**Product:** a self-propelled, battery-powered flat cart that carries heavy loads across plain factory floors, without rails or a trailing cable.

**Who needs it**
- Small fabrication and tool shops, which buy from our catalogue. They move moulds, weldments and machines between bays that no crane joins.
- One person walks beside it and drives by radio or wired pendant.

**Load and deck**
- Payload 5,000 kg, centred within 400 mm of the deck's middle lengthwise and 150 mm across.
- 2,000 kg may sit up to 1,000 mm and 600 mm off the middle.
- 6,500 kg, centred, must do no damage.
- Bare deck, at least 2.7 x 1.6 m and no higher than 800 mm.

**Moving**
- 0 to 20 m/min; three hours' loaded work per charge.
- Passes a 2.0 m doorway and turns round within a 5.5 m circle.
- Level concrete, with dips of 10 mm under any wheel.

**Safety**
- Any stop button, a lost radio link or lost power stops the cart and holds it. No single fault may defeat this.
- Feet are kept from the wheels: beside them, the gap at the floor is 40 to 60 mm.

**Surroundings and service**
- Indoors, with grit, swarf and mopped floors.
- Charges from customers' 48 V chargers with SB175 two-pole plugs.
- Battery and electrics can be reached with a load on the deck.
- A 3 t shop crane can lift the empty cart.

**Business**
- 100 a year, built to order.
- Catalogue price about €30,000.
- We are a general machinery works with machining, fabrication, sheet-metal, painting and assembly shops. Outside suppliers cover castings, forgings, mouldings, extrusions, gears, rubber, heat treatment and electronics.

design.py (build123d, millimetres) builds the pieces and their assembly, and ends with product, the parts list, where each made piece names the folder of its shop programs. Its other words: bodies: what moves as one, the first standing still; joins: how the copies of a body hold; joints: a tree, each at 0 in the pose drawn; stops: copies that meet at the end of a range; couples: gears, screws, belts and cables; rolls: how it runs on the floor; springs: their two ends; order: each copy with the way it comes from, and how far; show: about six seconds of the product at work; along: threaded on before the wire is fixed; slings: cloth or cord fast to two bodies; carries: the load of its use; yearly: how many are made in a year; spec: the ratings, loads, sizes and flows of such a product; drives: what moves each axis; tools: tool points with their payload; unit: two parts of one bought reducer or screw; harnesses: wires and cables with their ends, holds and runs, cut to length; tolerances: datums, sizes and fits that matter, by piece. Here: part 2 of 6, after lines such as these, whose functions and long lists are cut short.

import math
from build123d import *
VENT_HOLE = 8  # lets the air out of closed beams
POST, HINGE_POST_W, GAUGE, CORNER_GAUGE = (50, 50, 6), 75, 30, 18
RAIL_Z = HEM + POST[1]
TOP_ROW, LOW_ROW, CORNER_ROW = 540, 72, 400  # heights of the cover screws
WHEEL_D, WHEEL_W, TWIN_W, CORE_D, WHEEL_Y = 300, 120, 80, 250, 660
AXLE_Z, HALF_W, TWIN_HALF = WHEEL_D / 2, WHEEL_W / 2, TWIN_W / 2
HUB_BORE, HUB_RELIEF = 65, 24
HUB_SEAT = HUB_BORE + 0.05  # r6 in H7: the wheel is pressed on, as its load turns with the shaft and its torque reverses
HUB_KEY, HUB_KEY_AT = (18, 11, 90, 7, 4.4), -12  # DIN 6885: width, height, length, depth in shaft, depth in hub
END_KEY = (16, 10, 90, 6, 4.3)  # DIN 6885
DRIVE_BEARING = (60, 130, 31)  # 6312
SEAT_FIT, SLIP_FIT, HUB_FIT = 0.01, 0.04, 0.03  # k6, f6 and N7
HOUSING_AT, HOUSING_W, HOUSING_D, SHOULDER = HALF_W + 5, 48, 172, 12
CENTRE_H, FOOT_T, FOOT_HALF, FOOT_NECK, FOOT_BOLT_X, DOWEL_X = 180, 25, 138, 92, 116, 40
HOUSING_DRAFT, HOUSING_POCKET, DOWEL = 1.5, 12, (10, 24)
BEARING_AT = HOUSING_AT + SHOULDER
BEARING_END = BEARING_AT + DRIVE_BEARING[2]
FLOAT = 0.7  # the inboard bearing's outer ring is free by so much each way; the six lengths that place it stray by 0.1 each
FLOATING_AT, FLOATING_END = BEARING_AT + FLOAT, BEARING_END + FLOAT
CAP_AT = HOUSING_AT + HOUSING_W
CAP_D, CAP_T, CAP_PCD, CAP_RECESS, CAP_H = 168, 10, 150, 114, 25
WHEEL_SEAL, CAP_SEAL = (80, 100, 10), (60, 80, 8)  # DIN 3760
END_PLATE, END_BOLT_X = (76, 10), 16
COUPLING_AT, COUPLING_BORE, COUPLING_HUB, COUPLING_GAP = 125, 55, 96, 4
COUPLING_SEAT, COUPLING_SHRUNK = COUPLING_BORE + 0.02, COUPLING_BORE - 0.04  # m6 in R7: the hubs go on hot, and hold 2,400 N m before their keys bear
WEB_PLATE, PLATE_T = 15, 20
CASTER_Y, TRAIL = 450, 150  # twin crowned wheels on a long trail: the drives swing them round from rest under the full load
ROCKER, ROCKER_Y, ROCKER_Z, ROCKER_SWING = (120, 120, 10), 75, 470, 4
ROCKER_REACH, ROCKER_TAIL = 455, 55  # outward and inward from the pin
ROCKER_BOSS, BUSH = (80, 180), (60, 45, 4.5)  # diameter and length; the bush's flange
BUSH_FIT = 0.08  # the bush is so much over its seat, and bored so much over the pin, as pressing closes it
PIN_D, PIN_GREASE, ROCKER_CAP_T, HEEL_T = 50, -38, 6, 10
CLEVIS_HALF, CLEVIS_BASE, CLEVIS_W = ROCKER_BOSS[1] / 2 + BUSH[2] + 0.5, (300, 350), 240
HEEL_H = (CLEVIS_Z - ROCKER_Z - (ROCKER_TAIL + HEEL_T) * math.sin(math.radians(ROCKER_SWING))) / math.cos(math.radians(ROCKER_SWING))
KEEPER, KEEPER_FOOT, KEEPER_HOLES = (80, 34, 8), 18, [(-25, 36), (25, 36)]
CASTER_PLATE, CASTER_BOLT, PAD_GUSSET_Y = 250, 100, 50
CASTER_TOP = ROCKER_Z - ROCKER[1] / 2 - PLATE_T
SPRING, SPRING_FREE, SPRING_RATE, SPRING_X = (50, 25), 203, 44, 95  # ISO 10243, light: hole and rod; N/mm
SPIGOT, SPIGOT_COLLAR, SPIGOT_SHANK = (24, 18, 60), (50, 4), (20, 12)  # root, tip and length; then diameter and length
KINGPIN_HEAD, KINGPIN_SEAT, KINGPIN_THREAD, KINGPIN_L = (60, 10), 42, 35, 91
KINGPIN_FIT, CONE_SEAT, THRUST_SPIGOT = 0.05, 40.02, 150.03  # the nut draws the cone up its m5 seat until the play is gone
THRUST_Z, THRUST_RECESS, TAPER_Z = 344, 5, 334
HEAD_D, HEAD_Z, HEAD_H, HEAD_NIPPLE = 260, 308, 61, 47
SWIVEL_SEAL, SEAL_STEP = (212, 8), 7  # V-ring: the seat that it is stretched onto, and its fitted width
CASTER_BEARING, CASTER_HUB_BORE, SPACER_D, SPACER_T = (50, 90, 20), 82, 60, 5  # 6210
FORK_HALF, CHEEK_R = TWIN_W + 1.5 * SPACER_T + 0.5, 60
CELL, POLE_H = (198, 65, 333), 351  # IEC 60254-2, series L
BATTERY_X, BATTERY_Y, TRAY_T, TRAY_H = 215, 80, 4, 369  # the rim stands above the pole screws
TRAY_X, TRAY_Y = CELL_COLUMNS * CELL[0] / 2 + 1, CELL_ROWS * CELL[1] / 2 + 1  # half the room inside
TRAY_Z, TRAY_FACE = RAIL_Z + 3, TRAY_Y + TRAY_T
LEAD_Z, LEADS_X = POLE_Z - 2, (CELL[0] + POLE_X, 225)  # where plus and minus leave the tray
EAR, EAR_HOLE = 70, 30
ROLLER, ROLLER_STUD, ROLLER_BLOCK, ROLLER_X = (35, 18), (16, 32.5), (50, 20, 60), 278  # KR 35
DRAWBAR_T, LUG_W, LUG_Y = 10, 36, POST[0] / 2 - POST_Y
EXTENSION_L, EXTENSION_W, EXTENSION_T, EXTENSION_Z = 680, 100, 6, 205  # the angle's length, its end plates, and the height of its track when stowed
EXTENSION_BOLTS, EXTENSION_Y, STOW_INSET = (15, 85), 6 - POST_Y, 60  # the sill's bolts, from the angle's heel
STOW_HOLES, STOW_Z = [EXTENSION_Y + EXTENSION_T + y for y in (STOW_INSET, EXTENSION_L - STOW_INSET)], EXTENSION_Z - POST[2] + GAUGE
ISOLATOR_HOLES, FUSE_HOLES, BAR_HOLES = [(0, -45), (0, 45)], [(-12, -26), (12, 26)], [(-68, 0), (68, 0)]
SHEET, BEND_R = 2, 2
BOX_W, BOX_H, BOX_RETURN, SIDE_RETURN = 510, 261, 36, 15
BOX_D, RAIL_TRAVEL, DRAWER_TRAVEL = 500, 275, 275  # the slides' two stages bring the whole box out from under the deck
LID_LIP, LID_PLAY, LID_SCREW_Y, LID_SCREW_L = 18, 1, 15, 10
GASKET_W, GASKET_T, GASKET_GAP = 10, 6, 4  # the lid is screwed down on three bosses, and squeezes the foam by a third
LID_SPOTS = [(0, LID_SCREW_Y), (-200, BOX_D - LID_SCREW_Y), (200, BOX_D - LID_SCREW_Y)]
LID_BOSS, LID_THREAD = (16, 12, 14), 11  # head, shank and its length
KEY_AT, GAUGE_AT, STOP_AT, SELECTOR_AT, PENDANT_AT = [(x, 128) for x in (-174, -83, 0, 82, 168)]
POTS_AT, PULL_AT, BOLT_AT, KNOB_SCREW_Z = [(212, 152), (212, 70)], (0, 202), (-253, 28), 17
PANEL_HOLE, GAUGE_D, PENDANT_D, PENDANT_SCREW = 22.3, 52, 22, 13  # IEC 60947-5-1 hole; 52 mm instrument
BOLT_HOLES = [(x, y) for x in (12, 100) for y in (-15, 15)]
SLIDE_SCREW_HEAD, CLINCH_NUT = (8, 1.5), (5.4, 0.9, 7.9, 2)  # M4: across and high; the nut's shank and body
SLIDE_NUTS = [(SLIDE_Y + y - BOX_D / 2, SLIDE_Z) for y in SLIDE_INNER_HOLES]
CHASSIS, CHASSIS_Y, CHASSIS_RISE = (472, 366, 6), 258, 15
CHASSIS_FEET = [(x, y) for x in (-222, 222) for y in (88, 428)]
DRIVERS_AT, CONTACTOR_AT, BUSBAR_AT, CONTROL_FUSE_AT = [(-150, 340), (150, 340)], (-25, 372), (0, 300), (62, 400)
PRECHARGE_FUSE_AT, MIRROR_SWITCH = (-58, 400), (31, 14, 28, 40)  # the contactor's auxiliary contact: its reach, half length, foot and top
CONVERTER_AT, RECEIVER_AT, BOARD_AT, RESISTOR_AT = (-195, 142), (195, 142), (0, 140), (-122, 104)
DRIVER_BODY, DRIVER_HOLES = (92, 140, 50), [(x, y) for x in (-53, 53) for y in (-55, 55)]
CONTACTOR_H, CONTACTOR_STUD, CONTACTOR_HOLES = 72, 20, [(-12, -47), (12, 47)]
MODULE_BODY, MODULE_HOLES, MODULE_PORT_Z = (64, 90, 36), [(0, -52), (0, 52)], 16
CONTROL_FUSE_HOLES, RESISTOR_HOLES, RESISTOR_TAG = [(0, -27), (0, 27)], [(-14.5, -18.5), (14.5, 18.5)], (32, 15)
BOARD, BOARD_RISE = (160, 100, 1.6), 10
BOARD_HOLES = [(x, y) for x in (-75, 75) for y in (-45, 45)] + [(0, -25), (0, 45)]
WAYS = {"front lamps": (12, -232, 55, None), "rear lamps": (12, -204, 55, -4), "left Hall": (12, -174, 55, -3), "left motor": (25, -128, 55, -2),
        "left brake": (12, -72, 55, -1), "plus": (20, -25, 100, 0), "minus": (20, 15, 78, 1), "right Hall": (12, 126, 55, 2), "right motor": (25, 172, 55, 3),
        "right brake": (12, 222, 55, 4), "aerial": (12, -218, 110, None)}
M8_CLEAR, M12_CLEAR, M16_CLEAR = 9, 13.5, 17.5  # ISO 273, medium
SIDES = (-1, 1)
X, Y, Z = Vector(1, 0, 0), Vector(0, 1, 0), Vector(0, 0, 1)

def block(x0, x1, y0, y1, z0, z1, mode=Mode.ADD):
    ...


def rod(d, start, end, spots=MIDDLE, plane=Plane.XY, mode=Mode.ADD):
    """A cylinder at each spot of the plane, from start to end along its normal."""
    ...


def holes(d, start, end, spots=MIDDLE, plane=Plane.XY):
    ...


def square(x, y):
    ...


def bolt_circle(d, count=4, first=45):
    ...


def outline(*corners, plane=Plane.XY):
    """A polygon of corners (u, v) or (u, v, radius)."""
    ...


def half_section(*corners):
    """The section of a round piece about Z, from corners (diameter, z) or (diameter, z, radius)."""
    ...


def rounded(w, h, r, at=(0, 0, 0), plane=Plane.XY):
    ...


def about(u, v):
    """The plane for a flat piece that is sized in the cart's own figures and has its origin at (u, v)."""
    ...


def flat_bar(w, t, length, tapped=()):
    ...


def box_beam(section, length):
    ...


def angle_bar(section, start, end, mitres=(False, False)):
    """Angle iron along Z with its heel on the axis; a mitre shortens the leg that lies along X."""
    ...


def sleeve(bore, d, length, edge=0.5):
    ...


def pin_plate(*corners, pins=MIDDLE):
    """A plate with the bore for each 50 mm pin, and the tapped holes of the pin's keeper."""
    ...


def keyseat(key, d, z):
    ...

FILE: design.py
def make_drive_shaft():
    """Under the hub's relief the wheel's seat tapers to a lead-in, so that the key enters its way as the grip begins."""
    seat, hub, end = DRIVE_BEARING[0] + SEAT_FIT, HUB_SEAT, COUPLING_SEAT
    tail, nose, collar = -COUPLING_AT - COUPLING_HUB, BEARING_END - 1, WHEEL_SEAL[0]
    with BuildPart() as shaft:
        revolve(half_section((0, tail), (end - 2, tail), (end, tail + 1), (end, -COUPLING_AT), (seat - 2, -COUPLING_AT), (seat, 2 - COUPLING_AT),
                             (seat, -FLOATING_AT, 1), (collar - 2, -FLOATING_AT), (collar, 2 - FLOATING_AT), (collar, -HALF_W - 0.5), (collar - 1, -HALF_W),
                             (hub, -HALF_W, 1), (hub, HALF_W - HUB_RELIEF), (hub - 2, HALF_W - 1), (seat, HALF_W - 1), (seat, nose - 1), (seat - 2, nose), (0, nose)))
        revolve(half_section((EXTERNAL_CIRCLIP_GROOVE, -FLOATING_END), (collar, -FLOATING_END), (collar, -FLOATING_END - 2.15),
                             (EXTERNAL_CIRCLIP_GROOVE, -FLOATING_END - 2.15)), mode=Mode.SUBTRACT)  # DIN 471 groove
        extrude(keyseat(HUB_KEY, HUB_BORE, HUB_KEY_AT), HUB_KEY[1], mode=Mode.SUBTRACT)
        extrude(keyseat(END_KEY, COUPLING_BORE, tail + COUPLING_HUB / 2), END_KEY[1], mode=Mode.SUBTRACT)
        holes(12, nose - 25, nose, [(s * END_BOLT_X, 0) for s in SIDES])
        holes(10.2, nose - 31, nose, [(s * END_BOLT_X, 0) for s in SIDES])
    return shaft.part


def make_wheel_spacer():
    return sleeve(DRIVE_BEARING[0] + 0.1, WHEEL_SEAL[0], BEARING_AT - HALF_W, 1)


def make_shaft_end_plate():
    with BuildPart() as plate:
        rod(END_PLATE[0], 0, END_PLATE[1])
        holes(M12_CLEAR, 0, END_PLATE[1], [(s * END_BOLT_X, 0) for s in SIDES])
    return plate.part


def housing_casting(stock=0):
    """The bearing housing as cast, parted at half its width, with stock on the faces, the sole and the bolt seats."""
    half, sole, seat = HOUSING_W / 2, CENTRE_H + 3, CENTRE_H - FOOT_T - 3
    with BuildPart() as casting:
        with BuildSketch(Plane.XY.offset(half)):
            with BuildLine():
                FilletPolyline((HOUSING_D / 2, 0), (HOUSING_D / 2, seat), (FOOT_HALF, seat), (FOOT_HALF, sole), (-FOOT_HALF, sole), (-FOOT_HALF, seat),
                               (-HOUSING_D / 2, seat), (-HOUSING_D / 2, 0), radius=5)
                CenterArc((0, 0), HOUSING_D / 2, 180, 180)
            make_face()
        extrude(amount=half + stock, both=True, taper=HOUSING_DRAFT)
        for floor, way in ((HOUSING_POCKET, -1), (HOUSING_W - HOUSING_POCKET, 1)):
            deep = HOUSING_POCKET + stock
            loft([rounded(130 + 2 * g, 52 + 2 * g, 12 + g, (0, 120, z)) for g, z in ((0, floor), (deep / 6, floor + way * deep))], mode=Mode.SUBTRACT)
            fillet(casting.edges().filter_by_position(Axis.Z, floor - 0.1, floor + 0.1), 4)
    return casting.part


def make_bearing_housing():
    d, seal = DRIVE_BEARING[1], WHEEL_SEAL[1]
    with BuildPart() as housing:
        add(housing_casting())
        block(-FOOT_HALF, FOOT_HALF, CENTRE_H, CENTRE_H + 5, 0, HOUSING_W, Mode.SUBTRACT)  # the sole
        for s in SIDES:  # the bolt seats
            extrude(rounded(80, 30, 9, (s * (FOOT_NECK + 37), CENTRE_H - FOOT_T - 15, 0)), HOUSING_W, mode=Mode.SUBTRACT)
        revolve(half_section((0, 0), (seal + 2, 0), (seal, 1), (seal, SHOULDER), (d, SHOULDER), (d, HOUSING_W - 1), (d + 2, HOUSING_W), (0, HOUSING_W)), mode=Mode.SUBTRACT)
        holes(8, HOUSING_W - 18, HOUSING_W, bolt_circle(CAP_PCD))
        holes(6.8, HOUSING_W - 23, HOUSING_W, bolt_circle(CAP_PCD))
        holes(M16_CLEAR, -CENTRE_H, FOOT_T - CENTRE_H, [(s * FOOT_BOLT_X, HOUSING_W / 2) for s in SIDES], Plane.XZ)
        holes(DOWEL[0] - SEAT_FIT, -CENTRE_H, DOWEL[1] / 2 + 1 - CENTRE_H, [(s * DOWEL_X, HOUSING_W / 2) for s in SIDES], Plane.XZ)
        holes(DOWEL[0] - 0.2, -CENTRE_H, DOWEL[1] / 2 + 3 - CENTRE_H, [(s * DOWEL_X, HOUSING_W / 2) for s in SIDES], Plane.XZ)
    return housing.part


def bearing_cap(spigot, *rest):
    pilot = DRIVE_BEARING[1] - 0.1
    with BuildPart() as cap:
        revolve(half_section((CAP_RECESS, -spigot), (pilot - 2, -spigot), (pilot, 1 - spigot), (pilot, 0), (CAP_D, 0), (CAP_D, CAP_T - 1), (CAP_D - 2, CAP_T), *rest))
        holes(M8_CLEAR, 0, CAP_T, bolt_circle(CAP_PCD))
    return cap.part


def make_blind_cap():
    """Clamps the outer bearing, which locates the shaft."""
    return bearing_cap(CAP_AT - BEARING_END, (126, CAP_T), (126, CAP_H - 2), (122, CAP_H), (0, CAP_H), (0, CAP_H - 6), (CAP_RECESS, CAP_H - 6))


def make_seal_cap():
    """Stands as far off the floating bearing as the housing's shoulder does."""
    bore, d, w = CAP_SEAL
    floor = CAP_T - w - 0.5
    return bearing_cap(CAP_AT - FLOATING_END - FLOAT, (d + 1, CAP_T), (d, CAP_T - 1), (d, floor), (bore + 6, floor), (bore + 6, -0.5), (CAP_RECESS, -0.5))


# ======== Rockers and casters

def make_rocker_beam():
    """Runs outward along Z, with its pin at the origin."""
    with BuildPart() as beam:
        with Locations((0, 0, (ROCKER_REACH - ROCKER_TAIL) / 2)):
            add(box_beam(ROCKER, ROCKER_REACH + ROCKER_TAIL))
        holes(ROCKER_BOSS[0] + 0.4, -ROCKER[0], ROCKER[0], plane=Plane.YZ)
    return beam.part


def make_rocker_boss():
    (d, length), seat, deep = ROCKER_BOSS, BUSH[0], BUSH[1] + 2
    half = [(seat - 3, deep), (seat, deep), (seat, 1), (seat + 2, 0), (d - 2, 0), (d, 1)]
    with BuildPart() as boss:
        revolve(half_section(*half, *[(across, length - z) for across, z in half[::-1]]))
    return boss.part


def make_rocker_heel():
    """Closes the beam's inner end; its top edge meets the clevis base at the end of the drop."""
    half = ROCKER[0] / 2 - 6
    with BuildPart() as heel:
        extrude(outline((-half, -half, 14), (half, -half, 14), (half, HEEL_H, 14), (-half, HEEL_H, 14)), HEEL_T)
    return heel.part


def make_rocker_cap():
    with BuildPart() as cap:
        extrude(rounded(ROCKER[0] - 12, ROCKER[1] - 12, 14), ROCKER_CAP_T)
        holes(VENT_HOLE, 0, ROCKER_CAP_T, [(0, -40)])
    return cap.part


def make_caster_pad():
    with BuildPart() as pad:
        extrude(rounded(CASTER_PLATE, CASTER_PLATE, 20), PLATE_T)
        holes(M16_CLEAR, 0, PLATE_T, square(CASTER_BOLT, CASTER_BOLT))
        holes(KINGPIN_HEAD[0] + 0.6, 0, PLATE_T)  # the kingpin's head centres the caster here
        holes(SPIGOT_SHANK[0], 0, PLATE_T, [(SPRING_X, 0)])
    return pad.part


def make_pad_gusset():
    reach, high = (CASTER_PLATE - ROCKER[0]) / 2 - 8, ROCKER[1] - 2 * ROCKER[2]
    with BuildPart() as gusset:
        extrude(outline((0, 0), (reach, 0), (reach, 15), (15, high), (0, high)), WEB_PLATE)
    return gusset.part


def make_rocker_bush():
    d, length, flange = BUSH[0] + BUSH_FIT, BUSH[1], BUSH[2]
    bore = PIN_D + BUSH_FIT
    with BuildPart() as bush:
        revolve(half_section((bore + 1, -length), (d - 1, -length), (d, 1 - length), (d, 0), (ROCKER_BOSS[0] - 2, 0), (ROCKER_BOSS[0] - 2, flange),
                             (bore + 1, flange), (bore, flange - 0.5), (bore, 0.5 - length)))
    return bush.part


def kept_pin(half):
    """A pin through two plates whose outer faces lie half from its middle, slotted for a keeper beyond the upper one."""
    with BuildPart() as pin:
        rod(PIN_D - SLIP_FIT, -half - 2, half + KEEPER[2] + 10)
        chamfer(pin.edges().filter_by(GeomType.CIRCLE), 1.5)
        block(-PIN_D, PIN_D, KEEPER_FOOT - 0.2, PIN_D, half - 0.2, half + KEEPER[2] + 0.3, Mode.SUBTRACT)
    return pin.part


def make_rocker_pin():
    half = CLEVIS_HALF + PLATE_T
    with BuildPart() as pin:
        add(kept_pin(half))
        holes(8, -half - 2, -half + 8)  # M8x1 for the grease nipple
        holes(7, -half, PIN_GREASE + 4)
        holes(4, 0, PIN_D, [(0, PIN_GREASE)], Plane.YZ)  # grease comes out between the bushes
    return pin.part


def make_spring_spigot():
    """Seats and guides one end of a rocker's spring; its collar lies on z = 0."""
    (root, tip, length), (collar, t), shank, deep = SPIGOT, SPIGOT_COLLAR, SPIGOT_SHANK[0] - 0.6, SPIGOT_SHANK[1]
    with BuildPart() as spigot:
        revolve(half_section((0, -deep), (shank - 2, -deep), (shank, 1 - deep), (shank, 0), (collar, 0), (collar, t), (root, t), (root, t + 20),
                             (tip, t + length - 1), (tip - 2, t + length), (0, t + length)))
    return spigot.part


def make_caster_axle():
    return kept_pin(FORK_HALF + PLATE_T)


def make_keeper_plate():
    with BuildPart() as keeper:
        extrude(rounded(*KEEPER[:2], 4, (0, KEEPER_FOOT + KEEPER[1] / 2, 0)), KEEPER[2])
        holes(11, 0, KEEPER[2], KEEPER_HOLES)
    return keeper.part


def make_caster_plate():
    d, spigot = THRUST_BALL_BEARING_OD + 1, THRUST_SPIGOT
    with BuildPart() as plate:
        extrude(rounded(CASTER_PLATE, CASTER_PLATE, 20), PLATE_T)
        revolve(half_section((spigot - 1, 0), (d, 0), (d, THRUST_RECESS), (spigot, THRUST_RECESS), (spigot, 0.5)), mode=Mode.SUBTRACT)
        revolve(half_section((0, 0), (KINGPIN_SEAT, 0), (KINGPIN_SEAT, PLATE_T - 1), (KINGPIN_SEAT + 2, PLATE_T), (0, PLATE_T)), mode=Mode.SUBTRACT)
        holes(16, 0, PLATE_T, square(CASTER_BOLT, CASTER_BOLT))
    return plate.part


def make_kingpin():
    head, high = KINGPIN_HEAD
    seat, shank, thread = KINGPIN_SEAT + KINGPIN_FIT, CONE_SEAT, KINGPIN_THREAD
    step, neck = 3 - PLATE_T, TAPER_Z - 18 - CASTER_TOP
    with BuildPart() as pin:
        revolve(half_section((0, high), (head - 2, high), (head, high - 1), (head, 0), (seat, 0), (seat, step), (shank, step - 3), (shank, neck + 1), (shank - 2, neck),
                             (thread - 2.4, neck), (thread - 2.4, neck - 3), (thread, neck - 3), (thread, 1.5 - KINGPIN_L), (thread - 3, -KINGPIN_L), (0, -KINGPIN_L)))
    return pin.part


def make_fork_head():
    cup, race = TAPER_ROLLER_BEARING_OD - HUB_FIT, THRUST_BALL_BEARING_OD + 0.3
    seal, step = SWIVEL_SEAL[0], HEAD_H - SEAL_STEP
    with BuildPart() as head:
        revolve(half_section((cup + 2, 0), (HEAD_D - 2, 0), (HEAD_D, 1), (HEAD_D, step - 1), (HEAD_D - 2, step), (seal, step), (seal, HEAD_H - 1), (seal - 2, HEAD_H),
                             (race + 2, HEAD_H), (race, HEAD_H - 1), (race, THRUST_Z - HEAD_Z), (cup - 10, THRUST_Z - HEAD_Z), (cup - 10, TAPER_Z - HEAD_Z),
                             (cup, TAPER_Z - HEAD_Z), (cup, 1)))
        holes(8, -HEAD_D / 2, 10 - HEAD_D / 2, [(0, HEAD_NIPPLE)], Plane.YZ)  # M8x1 for the grease nipple
        holes(7, -HEAD_D / 2, 0, [(0, HEAD_NIPPLE)], Plane.YZ)
    return head.part


def make_fork_cheek():
    top, half = HEAD_Z - AXLE_Z, 65
    return pin_plate((-TRAIL - half, top), (-TRAIL - half, top - 30), (-42, -CHEEK_R, 50), (CHEEK_R, -CHEEK_R, 50), (CHEEK_R, 55, 50), (half - TRAIL, top))


def make_bearing_spacer():
    return sleeve(PIN_D + 0.4, SPACER_D, TWIN_W - 2 * CASTER_BEARING[2])


def make_axle_spacer():
    return sleeve(PIN_D + 0.2, SPACER_D, SPACER_T)


# ======== Battery tray

def channel_section(half, high, t, r, plane, lip=0):
    """A folded U, half wide each way outside, with its rims turned in by lip."""
    if lip:
        side = [(half, 0, r + t), (half, high, r + t), (half - lip, high), (half - lip, high - t), (half - t, high - t, r), (half - t, t, r)]
    else:
        side = [(half, 0, r + t), (half, high), (half - t, high), (half - t, t, r)]
    return outline(*side, *[(-c[0], *c[1:]) for c in side[::-1]], plane=plane)


def make_battery_tray():
    with BuildPart() as tray:
        extrude(channel_section(TRAY_FACE, TRAY_H, TRAY_T, TRAY_T, Plane.YZ), TRAY_X, both=True)
        holes(12, 0, TRAY_T, [(s * CELL[0] / 2, 0) for s in SIDES])  # drains
        holes(20.3, TRAY_Y, TRAY_FACE, [(x, LEAD_Z - TRAY_Z) for x in LEADS_X], Plane.XZ)  # M20 glands
    return tray.part


def make_tray_end():
    """Its lifting ears reach past the tray, so that a hook or shackle has room on both sides."""
    half = [(TRAY_FACE, 0, 2 * TRAY_T), (TRAY_FACE, TRAY_H - 2 * EAR), (TRAY_FACE + EAR, TRAY_H - EAR, 20), (TRAY_FACE + EAR, TRAY_H, 20)]
    with BuildPart() as end:
        extrude(outline(*half, *[(-c[0], *c[1:]) for c in half[::-1]]), TRAY_T)
        holes(EAR_HOLE, 0, TRAY_T, [(s * (TRAY_FACE + EAR / 2), TRAY_H - EAR / 2) for s in SIDES])
    return end.part


def make_roller_block():
    return flat_bar(*ROLLER_BLOCK, [(ROLLER_STUD[0], [(0, RAIL_Z + ROLLER[0] / 2 - TRAY_Z)])])


def make_drawbar():
    """Reaches from the tray to the door's sill, where it is bolted; its eye takes a hand or a hook."""
    root, low, top = BATTERY_Y - TRAY_FACE, 2 * TRAY_T, STOW_Z - TRAY_Z + 24
    reach = root - LUG_Y + LUG_W / 2
    with BuildPart() as bar:
        extrude(outline((0, low), (reach, low, 5), (reach, top, 25), (reach - 160, top, 25), (reach - 220, 70, 25), (190, 70, 40), (110, top, 25), (50, top, 25), (0, 200)), DRAWBAR_T)
        extrude(rounded(110, 40, 18, (reach - 80, 82, 0)), DRAWBAR_T, mode=Mode.SUBTRACT)
        holes(12, 0, DRAWBAR_T, [(root - y, STOW_Z - TRAY_Z) for y in STOW_HOLES])
    return bar.part


def make_extension_rail():
    """The rollers run on its leg along X, and the other leg guides the tray. Stowed, one bolt clamps it and the other bolt's tip pegs it."""
    with BuildPart() as bar:
        add(angle_bar(POST, -EXTENSION_L / 2, EXTENSION_L / 2))
        holes(M12_CLEAR, 0, POST[2], [(GAUGE, s * (EXTENSION_L / 2 - STOW_INSET)) for s in SIDES], Plane.YZ)
    return bar.part


def make_extension_flange():
    """Bolts to the sill's face, with its top edge on y = 0, level with the track."""
    with BuildPart() as flange:
        extrude(outline((0, 0), (EXTENSION_W, 0, 3), (EXTENSION_W, -POST[1], 3), (0, -POST[1], 3)), EXTENSION_T)
        holes(M12_CLEAR, 0, EXTENSION_T, [(x, LOW_ROW - RAIL_Z) for x in EXTENSION_BOLTS])
    return flange.part


def make_extension_foot():
    """Stands on the floor, and rises past the track at y = 0 to stop the tray."""
    top = POST[1] - POST[2]
    with BuildPart() as foot:
        extrude(outline((0, top), (EXTENSION_W - 30, top, 5), (EXTENSION_W, -RAIL_Z, 3), (0, -RAIL_Z, 3)), EXTENSION_T)
    return foot.part


def make_tray_lug():
    with BuildPart() as lug:
        add(angle_bar(POST, -LUG_W / 2, LUG_W / 2))
        holes(M12_CLEAR, 0, -POST[2], [(GAUGE, 0)], Plane.XZ)
    return lug.part


# ======== Control drawer

def make_box_body():
    with BuildPart() as box:
        extrude(channel_section(BOX_D / 2, BOX_H, SHEET, BEND_R, Plane((0, BOX_D / 2, 0), x_dir=Y, z_dir=X), BOX_RETURN), BOX_W / 2, both=True)
        with BuildSketch(Plane.XZ):  # the panel
            for d, spots in ((PANEL_HOLE, [KEY_AT, STOP_AT, SELECTOR_AT]), (GAUGE_D + 0.5, [GAUGE_AT]), (PENDANT_D + 0.5, [PENDANT_AT]), (8.3, POTS_AT), (8.5, [PULL_AT]),
                             (3, [(x + POTENTIOMETER_TAB_Y, z) for x, z in POTS_AT]), (4.5, [(BOLT_AT[0] + x, BOLT_AT[1] + z) for x, z in BOLT_HOLES]),
                             (3.4, [(PENDANT_AT[0] + x, PENDANT_AT[1] + z) for x, z in square(PENDANT_SCREW, PENDANT_SCREW)])):
                with Locations(*spots):
                    Circle(d / 2)
            with Locations(KEY_AT, SELECTOR_AT):  # notches against turning
                Rectangle(3.2, 13, align=(Align.CENTER, Align.MIN))
        extrude(amount=-SHEET, mode=Mode.SUBTRACT)
        for thread, x, z, _ in WAYS.values():
            holes(thread + 0.3, -BOX_D, SHEET - BOX_D, [(x, z)], Plane.XZ)
        holes(6.6, 0, SHEET, CHASSIS_FEET)
        holes(LID_BOSS[1] + 0.3, BOX_H - SHEET, BOX_H, LID_SPOTS)
    return box.part


def make_box_side():
    half, knee, rim = BOX_D / 2 - SHEET, BOX_H - SHEET - BEND_R - 1, BOX_D / 2 - BOX_RETURN - 0.3
    end = [(half, SHEET, BEND_R), (half, BOX_H - SHEET, BEND_R), (rim + SHEET, BOX_H - SHEET), (rim + SHEET, knee)]  # the seam's weld fills the relief beside the rim
    with BuildPart() as side:
        extrude(outline(*end, *[(-c[0], *c[1:]) for c in end[::-1]]), SHEET)
        extrude(outline((knee, 0), (BOX_H, 0, BEND_R + SHEET), (BOX_H, SIDE_RETURN), (BOX_H - SHEET, SIDE_RETURN), (BOX_H - SHEET, SHEET, BEND_R), (knee, SHEET), plane=Plane.YZ),
                rim, both=True)
        holes(CLINCH_NUT[0], 0, SHEET, SLIDE_NUTS)
    return side.part


def make_box_lid():
    """Its top lies on z = 0 and its lips point to +z."""
    x, y = BOX_W / 2 + LID_PLAY + SHEET, BOX_D / 2 + LID_PLAY + SHEET
    with BuildPart() as lid:
        extrude(channel_section(x, LID_LIP, SHEET, BEND_R, Plane.XZ), y - SHEET - BEND_R - 0.5, both=True)
        extrude(channel_section(y, LID_LIP, SHEET, BEND_R, Plane.YZ), x - SHEET - BEND_R - 0.5, both=True)
        holes(7.5, 0, SHEET, [(x, BOX_D / 2 - y) for x, y in LID_SPOTS])
    return lid.part


def make_lid_gasket():
    """It runs inside the lid's screws."""
    w, d = BOX_W - 2 * SIDE_RETURN + 2, BOX_D - 2 * BOX_RETURN + 2
    with BuildPart() as gasket:
        extrude(rounded(w + 2 * GASKET_W, d + 2 * GASKET_W, 6), GASKET_T)
        extrude(rounded(w, d, 2), GASKET_T, mode=Mode.SUBTRACT)
    return gasket.part


def make_lid_boss():
    """Its thread is blind, so that no water passes."""
    head, shank, length = LID_BOSS
    with BuildPart() as boss:
        revolve(half_section((0, -length), (shank - 1, -length), (shank, 0.5 - length), (shank, 0), (head, 0), (head, GASKET_GAP - 0.5), (head - 1, GASKET_GAP), (0, GASKET_GAP)))
        holes(6, GASKET_GAP - LID_THREAD, GASKET_GAP)
        holes(5, GASKET_GAP - LID_THREAD - 4, GASKET_GAP)
    return boss.part


CHASSIS_SCREWS = [(x + u, y + v) for (x, y), spots in ((DRIVERS_AT[0], DRIVER_HOLES), (DRIVERS_AT[1], DRIVER_HOLES), (CONTACTOR_AT, CONTACTOR_HOLES), (BUSBAR_AT, BAR_HOLES),
                                                       (CONTROL_FUSE_AT, CONTROL_FUSE_HOLES), (CONVERTER_AT, MODULE_HOLES), (RECEIVER_AT, MODULE_HOLES),
                                                       (RESISTOR_AT, RESISTOR_HOLES), (PRECHARGE_FUSE_AT, CONTROL_FUSE_HOLES)) for u, v in spots]
BOARD_POSTS = [(BOARD_AT[0] + x, BOARD_AT[1] + y) for x, y in BOARD_HOLES]


def make_mounting_plate():
    plane = about(0, CHASSIS_Y)
    with BuildPart() as plate:
        extrude(rounded(*CHASSIS[:2], 6), CHASSIS[2])
        for d, spots in ((6.6, CHASSIS_FEET), (4, CHASSIS_SCREWS), (3, BOARD_POSTS)):
            holes(d, 0, CHASSIS[2], spots, plane)
    return plate.part


def make_control_board():
    with BuildPart() as board:
        block(-BOARD[0] / 2, BOARD[0] / 2, -BOARD[1] / 2, BOARD[1] / 2, 0, BOARD[2])
        holes(3.2, 0, BOARD[2], BOARD_HOLES)
    return board.part


# ======== Bought parts from the catalogue

EYE_BOLT_D = 24  # thread, major diameter
EYE_BOLT_PITCH = 3  # thread pitch
EYE_BOLT_L = 36  # thread length below the collar
EYE_BOLT_COLLAR = 50  # collar diameter
EYE_BOLT_E = 18  # collar height
EYE_BOLT_OUTER = 90  # ring, outer diameter
EYE_BOLT_INNER = 50  # ring, inner diameter
EYE_BOLT_H = 90  # from the seat to the ring's top


def make_eye_bolt_bolt():
    wire = (EYE_BOLT_OUTER - EYE_BOLT_INNER) / 2
    middle = EYE_BOLT_H - EYE_BOLT_OUTER / 2
    with BuildPart() as bolt:
        Cylinder(EYE_BOLT_D / 2, EYE_BOLT_L, align=(Align.CENTER, Align.CENTER, Align.MAX))
        chamfer(bolt.faces().sort_by(Axis.Z)[0].edges(), EYE_BOLT_PITCH * 0.6)
        # the collar rises as a cone into the ring
        Cylinder(EYE_BOLT_COLLAR / 2, 0.45 * EYE_BOLT_E, align=(Align.CENTER, Align.CENTER, Align.MIN))
        with Locations((0, 0, 0.45 * EYE_BOLT_E)):
            Cone(0.49 * EYE_BOLT_COLLAR, 0.28 * wire, 0.55 * EYE_BOLT_E, align=(Align.CENTER, Align.CENTER, Align.MIN))
        with Locations(Location((0, 0, middle), (90, 0, 0))):
            Torus(EYE_BOLT_OUTER / 2 - wire / 2, wire / 2)
    return bolt.part


THRUST_BALL_BEARING_BORE = 150  # bore of the shaft washer
THRUST_BALL_BEARING_OD = 190  # outside diameter of the housing washer
THRUST_BALL_BEARING_H = 31  # height
THRUST_BALL_BEARING_HB = 152  # bore of the housing washer, clear of the shaft
THRUST_BALL_BEARING_R = 1  # smallest corner radius of the washers
THRUST_BALL_BEARING_BALL = 15.9  # ball diameter
THRUST_BALL_BEARING_N = 30  # balls


def thrust_ball_bearing_helper(bore, outside):
    with BuildPart() as washer:
        Cylinder(outside / 2, (THRUST_BALL_BEARING_H - 0.55 * THRUST_BALL_BEARING_BALL) / 2, align=(Align.CENTER, Align.CENTER, Align.MIN))
        Cylinder(bore / 2, THRUST_BALL_BEARING_H, mode=Mode.SUBTRACT)
        fillet(washer.edges().filter_by(GeomType.CIRCLE).group_by(Axis.Z)[0], THRUST_BALL_BEARING_R)
        with Locations((0, 0, THRUST_BALL_BEARING_H / 2 + 0.02 * THRUST_BALL_BEARING_BALL - 0.02)):
            Torus((THRUST_BALL_BEARING_BORE + THRUST_BALL_BEARING_OD) / 4, 0.52 * THRUST_BALL_BEARING_BALL, mode=Mode.SUBTRACT)  # the groove that the balls run in
    return washer.part


def make_thrust_ball_bearing_housing_washer():
    return thrust_ball_bearing_helper(THRUST_BALL_BEARING_HB, THRUST_BALL_BEARING_OD)

def make_thrust_ball_bearing_balls():
    with BuildPart() as balls:
        Cylinder((THRUST_BALL_BEARING_BORE + THRUST_BALL_BEARING_OD) / 4 + 0.58 * THRUST_BALL_BEARING_BALL, 0.35 * THRUST_BALL_BEARING_BALL)  # the cage
        Cylinder((THRUST_BALL_BEARING_BORE + THRUST_BALL_BEARING_OD) / 4 - 0.58 * THRUST_BALL_BEARING_BALL, THRUST_BALL_BEARING_H, mode=Mode.SUBTRACT)
        with PolarLocations((THRUST_BALL_BEARING_BORE + THRUST_BALL_BEARING_OD) / 4, THRUST_BALL_BEARING_N):
            Sphere(THRUST_BALL_BEARING_BALL / 2)
    return Pos(0, 0, THRUST_BALL_BEARING_H / 2) * balls.part


def make_thrust_ball_bearing_shaft_washer():
    return Location((0, 0, THRUST_BALL_BEARING_H), (180, 0, 0)) * thrust_ball_bearing_helper(THRUST_BALL_BEARING_BORE, THRUST_BALL_BEARING_OD - 0.2)


TAPER_ROLLER_BEARING_BORE = 40  # bore
TAPER_ROLLER_BEARING_OD = 80  # outside diameter
TAPER_ROLLER_BEARING_T = 19.75  # width in all, back to back
TAPER_ROLLER_BEARING_B = 18  # width of the inner ring
TAPER_ROLLER_BEARING_CW = 16  # width of the outer ring
TAPER_ROLLER_BEARING_RI = 1.5  # inner ring: corner radius at the back, smallest
TAPER_ROLLER_BEARING_RO = 1.5  # outer ring: corner radius at the back, smallest
TAPER_ROLLER_BEARING_ROLLER = 9.4  # roller diameter, middle
TAPER_ROLLER_BEARING_N = 17  # rollers
TAPER_ROLLER_BEARING_ANGLE = 13.856  # outer raceway from the axis
TAPER_ROLLER_BEARING_LEAN = 11.992  # roller axis from the shaft's axis
TAPER_ROLLER_BEARING_APEX = -131.026  # height where the cones meet
TAPER_ROLLER_BEARING_S = 144.387  # from there to the roller's middle


def make_taper_roller_bearing_outer_ring():
    slope = math.tan(math.radians(TAPER_ROLLER_BEARING_ANGLE))
    with BuildPart() as ring:
        Cylinder(TAPER_ROLLER_BEARING_OD / 2, TAPER_ROLLER_BEARING_CW, align=(Align.CENTER, Align.CENTER, Align.MIN))
        fillet(ring.edges().filter_by(GeomType.CIRCLE).sort_by(Axis.Z)[0], TAPER_ROLLER_BEARING_RO)
        Cone(0.04 - TAPER_ROLLER_BEARING_APEX * slope, 0.04 + (TAPER_ROLLER_BEARING_CW - TAPER_ROLLER_BEARING_APEX) * slope, TAPER_ROLLER_BEARING_CW, align=(Align.CENTER, Align.CENTER, Align.MIN), mode=Mode.SUBTRACT)
    return ring.part


def make_taper_roller_bearing_inner_ring():
    half = math.radians(TAPER_ROLLER_BEARING_ANGLE - TAPER_ROLLER_BEARING_LEAN)  # the roller's own taper
    slope = math.tan(math.radians(TAPER_ROLLER_BEARING_LEAN) - half)
    long = 0.68 * TAPER_ROLLER_BEARING_B
    low, high = TAPER_ROLLER_BEARING_T - 0.87 * TAPER_ROLLER_BEARING_B, TAPER_ROLLER_BEARING_T - 0.19 * TAPER_ROLLER_BEARING_B  # the raceway lies between two ribs
    r_low, r_high = (low - TAPER_ROLLER_BEARING_APEX) * slope + 0.05, (high - TAPER_ROLLER_BEARING_APEX) * slope + 0.05
    cage = (TAPER_ROLLER_BEARING_BORE + TAPER_ROLLER_BEARING_OD) / 4 + 0.2 * TAPER_ROLLER_BEARING_ROLLER
    flare = 0.41 * TAPER_ROLLER_BEARING_B * math.tan(math.radians(TAPER_ROLLER_BEARING_LEAN))
    with BuildPart() as ring:
        with Locations((0, 0, (low + high) / 2)):
            Cone(cage - flare, cage + flare, 0.82 * TAPER_ROLLER_BEARING_B)
            Cone(cage - flare - 0.12 * TAPER_ROLLER_BEARING_ROLLER, cage + flare - 0.12 * TAPER_ROLLER_BEARING_ROLLER, 0.82 * TAPER_ROLLER_BEARING_B, mode=Mode.SUBTRACT)
        with Locations(*[Rot(0, 0, 360 * k / TAPER_ROLLER_BEARING_N) * Pos(0, 0, TAPER_ROLLER_BEARING_APEX) * Rot(0, TAPER_ROLLER_BEARING_LEAN, 0) * Pos(0, 0, TAPER_ROLLER_BEARING_S) for k in range(TAPER_ROLLER_BEARING_N)]):
            Cone((TAPER_ROLLER_BEARING_S - long / 2) * math.tan(half), (TAPER_ROLLER_BEARING_S + long / 2) * math.tan(half), long)
        with BuildSketch(Plane.XZ):
            Polygon((TAPER_ROLLER_BEARING_BORE / 2, TAPER_ROLLER_BEARING_T - TAPER_ROLLER_BEARING_B), (r_low + 0.12 * TAPER_ROLLER_BEARING_ROLLER, TAPER_ROLLER_BEARING_T - TAPER_ROLLER_BEARING_B), (r_low + 0.12 * TAPER_ROLLER_BEARING_ROLLER, low), (r_low, low), (r_high, high),
                    (r_high + 0.35 * TAPER_ROLLER_BEARING_ROLLER, high), (r_high + 0.35 * TAPER_ROLLER_BEARING_ROLLER, TAPER_ROLLER_BEARING_T), (TAPER_ROLLER_BEARING_BORE / 2, TAPER_ROLLER_BEARING_T), align=None)
        revolve(axis=Axis.Z)
        fillet(ring.edges().filter_by(GeomType.CIRCLE).group_by(Axis.Z)[-1].sort_by(SortBy.RADIUS)[0], TAPER_ROLLER_BEARING_RI)
    return ring.part


EXTERNAL_CIRCLIP_T = 2  # ring thickness
EXTERNAL_CIRCLIP_LUG = 7.4  # height of the lugs, across the ring
EXTERNAL_CIRCLIP_B = 5.8  # ring's width opposite the gap
EXTERNAL_CIRCLIP_HOLE = 2.5  # plier holes
EXTERNAL_CIRCLIP_WIDE = 5.0  # width of a lug, along the ring
EXTERNAL_CIRCLIP_GROOVE = 57  # groove diameter
EXTERNAL_CIRCLIP_GAP = 6.3  # gap between the lugs, fitted


def make_external_circlip_ring():
    inner = EXTERNAL_CIRCLIP_GROOVE / 2  # it sits on the groove's floor
    across = EXTERNAL_CIRCLIP_GAP / 2 + EXTERNAL_CIRCLIP_WIDE / 2  # from the middle to a plier hole
    with BuildPart() as ring:
        with BuildSketch() as flat:
            with Locations((0, 0.2 * EXTERNAL_CIRCLIP_B)):
                Circle(inner + 0.8 * EXTERNAL_CIRCLIP_B)  # off centre: the ring thins towards its lugs
            with Locations((-across, -0.6 * inner), (across, -0.6 * inner)):
                Rectangle(EXTERNAL_CIRCLIP_WIDE, inner + EXTERNAL_CIRCLIP_LUG, align=(Align.CENTER, Align.MAX))
            Circle(inner + EXTERNAL_CIRCLIP_LUG, mode=Mode.INTERSECT)
            Circle(inner, mode=Mode.SUBTRACT)
            Rectangle(EXTERNAL_CIRCLIP_GAP, inner + 2 * EXTERNAL_CIRCLIP_LUG, align=(Align.CENTER, Align.MAX), mode=Mode.SUBTRACT)
            fillet(flat.vertices(), 0.15 * EXTERNAL_CIRCLIP_B)
            down = math.sqrt((inner + EXTERNAL_CIRCLIP_LUG - EXTERNAL_CIRCLIP_HOLE) ** 2 - across**2)
            with Locations((-across, -down), (across, -down)):
                Circle(EXTERNAL_CIRCLIP_HOLE / 2, mode=Mode.SUBTRACT)  # for the pliers
        extrude(amount=EXTERNAL_CIRCLIP_T)
    return ring.part


GREASE_NIPPLE_D = 8  # thread, major diameter
GREASE_NIPPLE_DEEP = 5.5  # length of the thread
GREASE_NIPPLE_AF = 9  # hexagon, across flats
GREASE_NIPPLE_BODY = 3  # height of the hexagon
GREASE_NIPPLE_ANGLE = 0  # the head's lean from the thread's axis
GREASE_NIPPLE_Z = 3  # height at which the head's axis leaves the thread's
GREASE_NIPPLE_OUT = 0  # along the head's axis to its foot
GREASE_NIPPLE_HEAD = 6.5  # diameter of the head's bead, which the coupler grips


def make_grease_nipple_nipple():
    lean = math.radians(GREASE_NIPPLE_ANGLE)
    along = (math.sin(lean), 0, math.cos(lean))
    with BuildPart() as nipple:
        Cylinder(GREASE_NIPPLE_D / 2, GREASE_NIPPLE_DEEP, align=(Align.CENTER, Align.CENTER, Align.MAX))
        chamfer(nipple.edges().group_by(Axis.Z)[0], 0.6)
        with BuildSketch():
            RegularPolygon(GREASE_NIPPLE_AF / 2, 6, major_radius=False, rotation=30)  # a flat faces +x
        extrude(amount=GREASE_NIPPLE_BODY)
        with BuildSketch(Plane(origin=(0, 0, GREASE_NIPPLE_Z), x_dir=(along[2], 0, -along[0]), z_dir=(0, -1, 0))):  # half the head
            f = GREASE_NIPPLE_OUT
            Polygon((0, 0), (3, 0), (3, f), (2.45, f + 1.4), (2.45, f + 2.8), (GREASE_NIPPLE_HEAD / 2, f + 3.8), (GREASE_NIPPLE_HEAD / 2, f + 4.9), (1.6, f + 7.5), (0, f + 7.5), align=None)
        revolve(axis=Axis((0, 0, GREASE_NIPPLE_Z), along))
        with Locations(Plane(origin=(0, 0, GREASE_NIPPLE_Z), x_dir=(along[2], 0, -along[0]), z_dir=along).offset(GREASE_NIPPLE_OUT + 7.5)):
            Cylinder(1, 1, mode=Mode.SUBTRACT)
            with Locations((0, 0, -0.9)):
                Sphere(0.9)  # the ball that closes it
        with Locations((0, 0, -GREASE_NIPPLE_DEEP)):
            Cylinder(1.25, GREASE_NIPPLE_DEEP + GREASE_NIPPLE_Z, align=(Align.CENTER, Align.CENTER, Align.MIN), mode=Mode.SUBTRACT)
    return nipple.part


EMERGENCY_STOP_D = 22  # threaded body in the hole
EMERGENCY_STOP_COLLAR = 29.5  # collar diameter
EMERGENCY_STOP_COLLAR_H = 11  # collar height
EMERGENCY_STOP_HEAD = 40  # mushroom head diameter
EMERGENCY_STOP_HEAD_H = 19  # head height
EMERGENCY_STOP_RISE = 39  # head's top above the panel, without a key
EMERGENCY_STOP_TRAVEL = 5  # travel to the latch
EMERGENCY_STOP_KEY_D = 0  # lock barrel in the head, 0 for twist release
EMERGENCY_STOP_PANEL = 2  # panel thickness that it is drawn for
EMERGENCY_STOP_MAX_PANEL = 5  # thickest panel
EMERGENCY_STOP_NUT = 29  # fixing ring diameter
EMERGENCY_STOP_NUT_H = 6  # fixing ring height
EMERGENCY_STOP_DEEP = 47  # depth behind the panel's front, without solder tabs
EMERGENCY_STOP_BLOCK_W = 10  # width of one contact block
EMERGENCY_STOP_BLOCK_L = 38  # length of the contact blocks
EMERGENCY_STOP_BLOCKS = 2  # contact blocks side by side
EMERGENCY_STOP_SCREW = 5.5  # head of a terminal screw, turned from behind (0: solder tabs)
EMERGENCY_STOP_TERM_W = 0  # solder tab's width (0: screw terminals)
EMERGENCY_STOP_TERM_T = 0  # solder tab's thickness
EMERGENCY_STOP_TERM_L = 0  # solder tab's length


def make_emergency_stop_body():
    with BuildPart() as body:
        Cylinder(EMERGENCY_STOP_COLLAR / 2, EMERGENCY_STOP_COLLAR_H, align=(Align.CENTER, Align.CENTER, Align.MIN))
        fillet(body.edges().group_by(Axis.Z)[-1], 1.2)
        Cylinder(EMERGENCY_STOP_D / 2, EMERGENCY_STOP_MAX_PANEL + EMERGENCY_STOP_NUT_H + 2, rotation=(180, 0, 0), align=(Align.CENTER, Align.CENTER, Align.MIN))
        with Locations((0, 0, EMERGENCY_STOP_COLLAR_H)):
            Cylinder(0.41 * EMERGENCY_STOP_D + 0.15, 2 * EMERGENCY_STOP_TRAVEL + 2, mode=Mode.SUBTRACT)  # the head's stem slides here
    return body.part


def make_emergency_stop_head():
    with BuildPart() as head:
        with Locations((0, 0, EMERGENCY_STOP_RISE - EMERGENCY_STOP_HEAD_H / 2)):
            Cylinder(EMERGENCY_STOP_HEAD / 2, EMERGENCY_STOP_HEAD_H)
        fillet(head.edges().group_by(Axis.Z)[-1], 0.5 * EMERGENCY_STOP_HEAD_H)
        fillet(head.edges().group_by(Axis.Z)[0], 1.5)
        with Locations((0, 0, EMERGENCY_STOP_COLLAR_H - 0.8)):
            Cylinder(0.41 * EMERGENCY_STOP_D, EMERGENCY_STOP_RISE - EMERGENCY_STOP_COLLAR_H - 2, align=(Align.CENTER, Align.CENTER, Align.MIN))
        if EMERGENCY_STOP_KEY_D:
            with Locations((0, 0, EMERGENCY_STOP_RISE - 1)):
                Cylinder(EMERGENCY_STOP_KEY_D / 2, 5, align=(Align.CENTER, Align.CENTER, Align.MIN))
            with Locations((0, 0, EMERGENCY_STOP_RISE + 4)):
                Box(2, 0.55 * EMERGENCY_STOP_KEY_D, 6, mode=Mode.SUBTRACT)  # keyway
        else:
            with BuildSketch(Plane.XY.offset(EMERGENCY_STOP_RISE)):  # arrows that show the way to turn
                for a in (0, 120, 240):
                    SlotArc(CenterArc((0, 0), 0.19 * EMERGENCY_STOP_HEAD, a, 60), 0.035 * EMERGENCY_STOP_HEAD)
                    with Locations(Location((0.19 * EMERGENCY_STOP_HEAD * math.cos(math.radians(a)), 0.19 * EMERGENCY_STOP_HEAD * math.sin(math.radians(a)), 0), (0, 0, a + 30))):
                        RegularPolygon(0.07 * EMERGENCY_STOP_HEAD, 3)
            extrude(amount=-0.7, mode=Mode.SUBTRACT)
    return head.part


def make_emergency_stop_nut():
    with BuildPart() as nut:
        with Locations((0, 0, -EMERGENCY_STOP_PANEL - EMERGENCY_STOP_NUT_H / 2)):
            Cylinder(EMERGENCY_STOP_NUT / 2, EMERGENCY_STOP_NUT_H)
            with PolarLocations(EMERGENCY_STOP_NUT / 2, 12):
                Cylinder(0.05 * EMERGENCY_STOP_NUT, EMERGENCY_STOP_NUT_H, mode=Mode.SUBTRACT)
            Cylinder(EMERGENCY_STOP_D / 2, EMERGENCY_STOP_NUT_H, mode=Mode.SUBTRACT)
    return nut.part


def make_emergency_stop_contacts():
    top = -EMERGENCY_STOP_MAX_PANEL - EMERGENCY_STOP_NUT_H - 2
    with BuildPart() as contacts:
        with Locations((0, 0, top - 3)):
            Box(EMERGENCY_STOP_COLLAR, EMERGENCY_STOP_COLLAR, 6)  # coupling on the body's end
        fillet(contacts.edges().filter_by(Axis.Z), 2)
        with Locations((0, 0, (top - 6 - EMERGENCY_STOP_DEEP) / 2)):
            with GridLocations(EMERGENCY_STOP_BLOCK_W, 0, EMERGENCY_STOP_BLOCKS, 1):
                Box(EMERGENCY_STOP_BLOCK_W - 0.3, EMERGENCY_STOP_BLOCK_L, EMERGENCY_STOP_DEEP + top - 6)
        if EMERGENCY_STOP_SCREW:
            with GridLocations(EMERGENCY_STOP_BLOCK_W, EMERGENCY_STOP_BLOCK_L, EMERGENCY_STOP_BLOCKS, 2):
                with Locations((0, 0, 8 - EMERGENCY_STOP_DEEP)):
                    Box(4.5, 12, 4.5, mode=Mode.SUBTRACT)  # the wire goes in at the block's end
            with GridLocations(EMERGENCY_STOP_BLOCK_W, EMERGENCY_STOP_BLOCK_L - 10, EMERGENCY_STOP_BLOCKS, 2):
                with Locations((0, 0, -EMERGENCY_STOP_DEEP)):
                    Cylinder(EMERGENCY_STOP_SCREW / 2 + 0.5, 6, mode=Mode.SUBTRACT)
                with Locations((0, 0, 2.2 - EMERGENCY_STOP_DEEP)):
                    Cylinder(EMERGENCY_STOP_SCREW / 2, 2.4)  # terminal screw, sunk
                with Locations((0, 0, 1 - EMERGENCY_STOP_DEEP)):
                    Box(EMERGENCY_STOP_SCREW, 1, 1.6, mode=Mode.SUBTRACT)
        else:
            with Locations((0, 0, -EMERGENCY_STOP_DEEP - EMERGENCY_STOP_TERM_L / 2)):
                with GridLocations(EMERGENCY_STOP_BLOCK_W, EMERGENCY_STOP_BLOCK_L - 1.6 * EMERGENCY_STOP_TERM_W, EMERGENCY_STOP_BLOCKS, 2):
                    Box(EMERGENCY_STOP_TERM_W, EMERGENCY_STOP_TERM_T, EMERGENCY_STOP_TERM_L)
    return contacts.part


KEY_SELECTOR_SWITCH_BEZEL = 30  # bezel diameter
KEY_SELECTOR_SWITCH_RIM = 9  # bezel height above the panel
KEY_SELECTOR_SWITCH_FACE = 19  # diameter of the turning part in the bezel
KEY_SELECTOR_SWITCH_TALL = 42  # highest point above the panel
KEY_SELECTOR_SWITCH_DRAWN = 45
KEY_SELECTOR_SWITCH_PANEL = 2  # panel thickness that the nut is drawn for
KEY_SELECTOR_SWITCH_BLOCKS = 2  # contact blocks, side by side
KEY_SELECTOR_SWITCH_DEPTH = 45  # depth behind the panel's front, without wires


def make_key_selector_switch_head():
    with BuildPart() as head:
        with Locations((0, 0, KEY_SELECTOR_SWITCH_RIM / 2)):
            Cylinder(KEY_SELECTOR_SWITCH_BEZEL / 2, KEY_SELECTOR_SWITCH_RIM)
        chamfer(head.edges().group_by(Axis.Z)[-1], 1.5)
        with Locations((0, 0, -8)):
            Cylinder(11, 16)  # M22 barrel through the panel
        with Locations((0, 11.5, -0.4 * KEY_SELECTOR_SWITCH_PANEL)):
            Box(3, 2.4, 0.8 * KEY_SELECTOR_SWITCH_PANEL)  # lug that sits in the hole's notch
        with Locations((0, 0, KEY_SELECTOR_SWITCH_RIM / 2 + 1)):
            Cylinder(KEY_SELECTOR_SWITCH_FACE / 2 + 0.15, KEY_SELECTOR_SWITCH_RIM - 2, mode=Mode.SUBTRACT)  # pocket for the turning part
        with Locations((0, 0, -9)):
            Cylinder(8, 14, mode=Mode.SUBTRACT)
    return head.part


def make_key_selector_switch_nut():
    with BuildPart() as nut:
        with Locations((0, 0, -KEY_SELECTOR_SWITCH_PANEL - 2.5)):
            Cylinder(14.3, 5)
            Cylinder(11, 5, mode=Mode.SUBTRACT)
            with PolarLocations(14.6, 12):
                Cylinder(1.2, 5, mode=Mode.SUBTRACT)  # grips for the ring spanner
    return nut.part


def make_key_selector_switch_lock():
    with BuildPart() as lock:
        with Locations((0, 0, KEY_SELECTOR_SWITCH_RIM / 2 + 1.75)):
            Cylinder(KEY_SELECTOR_SWITCH_FACE / 2, KEY_SELECTOR_SWITCH_RIM - 0.5)
        chamfer(lock.edges().group_by(Axis.Z)[-1], 0.6)
        with Locations((0, 0, (KEY_SELECTOR_SWITCH_RIM + KEY_SELECTOR_SWITCH_TALL) / 2 - 6)):
            Box(2, 8, KEY_SELECTOR_SWITCH_TALL - KEY_SELECTOR_SWITCH_RIM - 12)  # the key's blade
        with BuildSketch(Plane.YZ):
            with Locations((0, KEY_SELECTOR_SWITCH_TALL - 10)):
                RectangleRounded(24, 20, 7)
            with Locations((0, KEY_SELECTOR_SWITCH_TALL - 5)):
                Circle(2.5, mode=Mode.SUBTRACT)  # for a key ring
        extrude(amount=1, both=True)
    return lock.part.rotate(Axis.Z, KEY_SELECTOR_SWITCH_DRAWN)


def make_key_selector_switch_contacts():
    deep = KEY_SELECTOR_SWITCH_DEPTH - 20
    with BuildPart() as block:
        with Locations((0, 0, -16)):
            Box(30, 34, 8)  # carrier, clamped on the barrel
        with Locations((0, 0, -14)):
            Cylinder(11.05, 4, mode=Mode.SUBTRACT)
        with Locations((0, 0, -20 - deep / 2)):
            with GridLocations(20, 1, KEY_SELECTOR_SWITCH_BLOCKS, 1):
                Box(9.8, 40, deep)
        with Locations((0, 0, -KEY_SELECTOR_SWITCH_DEPTH)):
            with GridLocations(20, 30, KEY_SELECTOR_SWITCH_BLOCKS, 2):
                Cylinder(3.3, 8, mode=Mode.SUBTRACT)
        with Locations((0, 0, -KEY_SELECTOR_SWITCH_DEPTH + 3)):
            with GridLocations(20, 30, KEY_SELECTOR_SWITCH_BLOCKS, 2):
                Cylinder(2.9, 2)  # terminal screws
                with Locations((0, 0, -1)):
                    Box(5, 0.8, 1.2, mode=Mode.SUBTRACT)
        with Locations((0, 0, -KEY_SELECTOR_SWITCH_DEPTH + 8)):
            with GridLocations(20, 40, KEY_SELECTOR_SWITCH_BLOCKS, 2):
                Box(5, 8, 4, mode=Mode.SUBTRACT)  # wire entries
    return block.part


SELECTOR_SWITCH_REACH = 14  # handle's length from the axis to its pointer end
SELECTOR_SWITCH_BEZEL = 30  # bezel diameter
SELECTOR_SWITCH_RIM = 9  # bezel height above the panel
SELECTOR_SWITCH_FACE = 23  # diameter of the turning part in the bezel
SELECTOR_SWITCH_TALL = 25  # highest point above the panel
SELECTOR_SWITCH_DRAWN = 45
SELECTOR_SWITCH_PANEL = 2  # panel thickness that the nut is drawn for
SELECTOR_SWITCH_BLOCKS = 2  # contact blocks: one in the middle, or two left and right of it
SELECTOR_SWITCH_DEPTH = 45  # depth behind the panel's front, without wires


def make_selector_switch_head():
    with BuildPart() as head:
        with Locations((0, 0, SELECTOR_SWITCH_RIM / 2)):
            Cylinder(SELECTOR_SWITCH_BEZEL / 2, SELECTOR_SWITCH_RIM)
        chamfer(head.edges().group_by(Axis.Z)[-1], 1.5)
        with Locations((0, 0, -8)):
            Cylinder(11, 16)  # M22 barrel through the panel
        with Locations((0, 11.5, -0.4 * SELECTOR_SWITCH_PANEL)):
            Box(3, 2.4, 0.8 * SELECTOR_SWITCH_PANEL)  # lug that sits in the hole's notch
        with Locations((0, 0, SELECTOR_SWITCH_RIM / 2 + 1)):
            Cylinder(SELECTOR_SWITCH_FACE / 2 + 0.15, SELECTOR_SWITCH_RIM - 2, mode=Mode.SUBTRACT)  # pocket for the turning part
        with Locations((0, 0, -9)):
            Cylinder(8, 14, mode=Mode.SUBTRACT)
    return head.part


def make_selector_switch_nut():
    with BuildPart() as nut:
        with Locations((0, 0, -SELECTOR_SWITCH_PANEL - 2.5)):
            Cylinder(14.3, 5)
            Cylinder(11, 5, mode=Mode.SUBTRACT)
            with PolarLocations(14.6, 12):
                Cylinder(1.2, 5, mode=Mode.SUBTRACT)  # grips for the ring spanner
    return nut.part


def make_selector_switch_handle():
    with BuildPart() as handle:
        with Locations((0, 0, SELECTOR_SWITCH_RIM / 2 + 1.25)):
            Cylinder(SELECTOR_SWITCH_FACE / 2, SELECTOR_SWITCH_RIM - 1.5)
        with BuildSketch(Plane.XY.offset(SELECTOR_SWITCH_RIM + 0.3)):
            with Locations((0, (SELECTOR_SWITCH_REACH - 13) / 2)):
                RectangleRounded(8, SELECTOR_SWITCH_REACH + 13, 3.5)
        extrude(amount=SELECTOR_SWITCH_TALL - SELECTOR_SWITCH_RIM - 0.3, taper=3)
        fillet(handle.edges().group_by(Axis.Z)[-1], 0.8)
        with Locations((0, SELECTOR_SWITCH_REACH / 2 + 1, SELECTOR_SWITCH_TALL)):
            Box(1.6, SELECTOR_SWITCH_REACH - 5, 1, mode=Mode.SUBTRACT)  # white pointer line
    return handle.part.rotate(Axis.Z, SELECTOR_SWITCH_DRAWN)
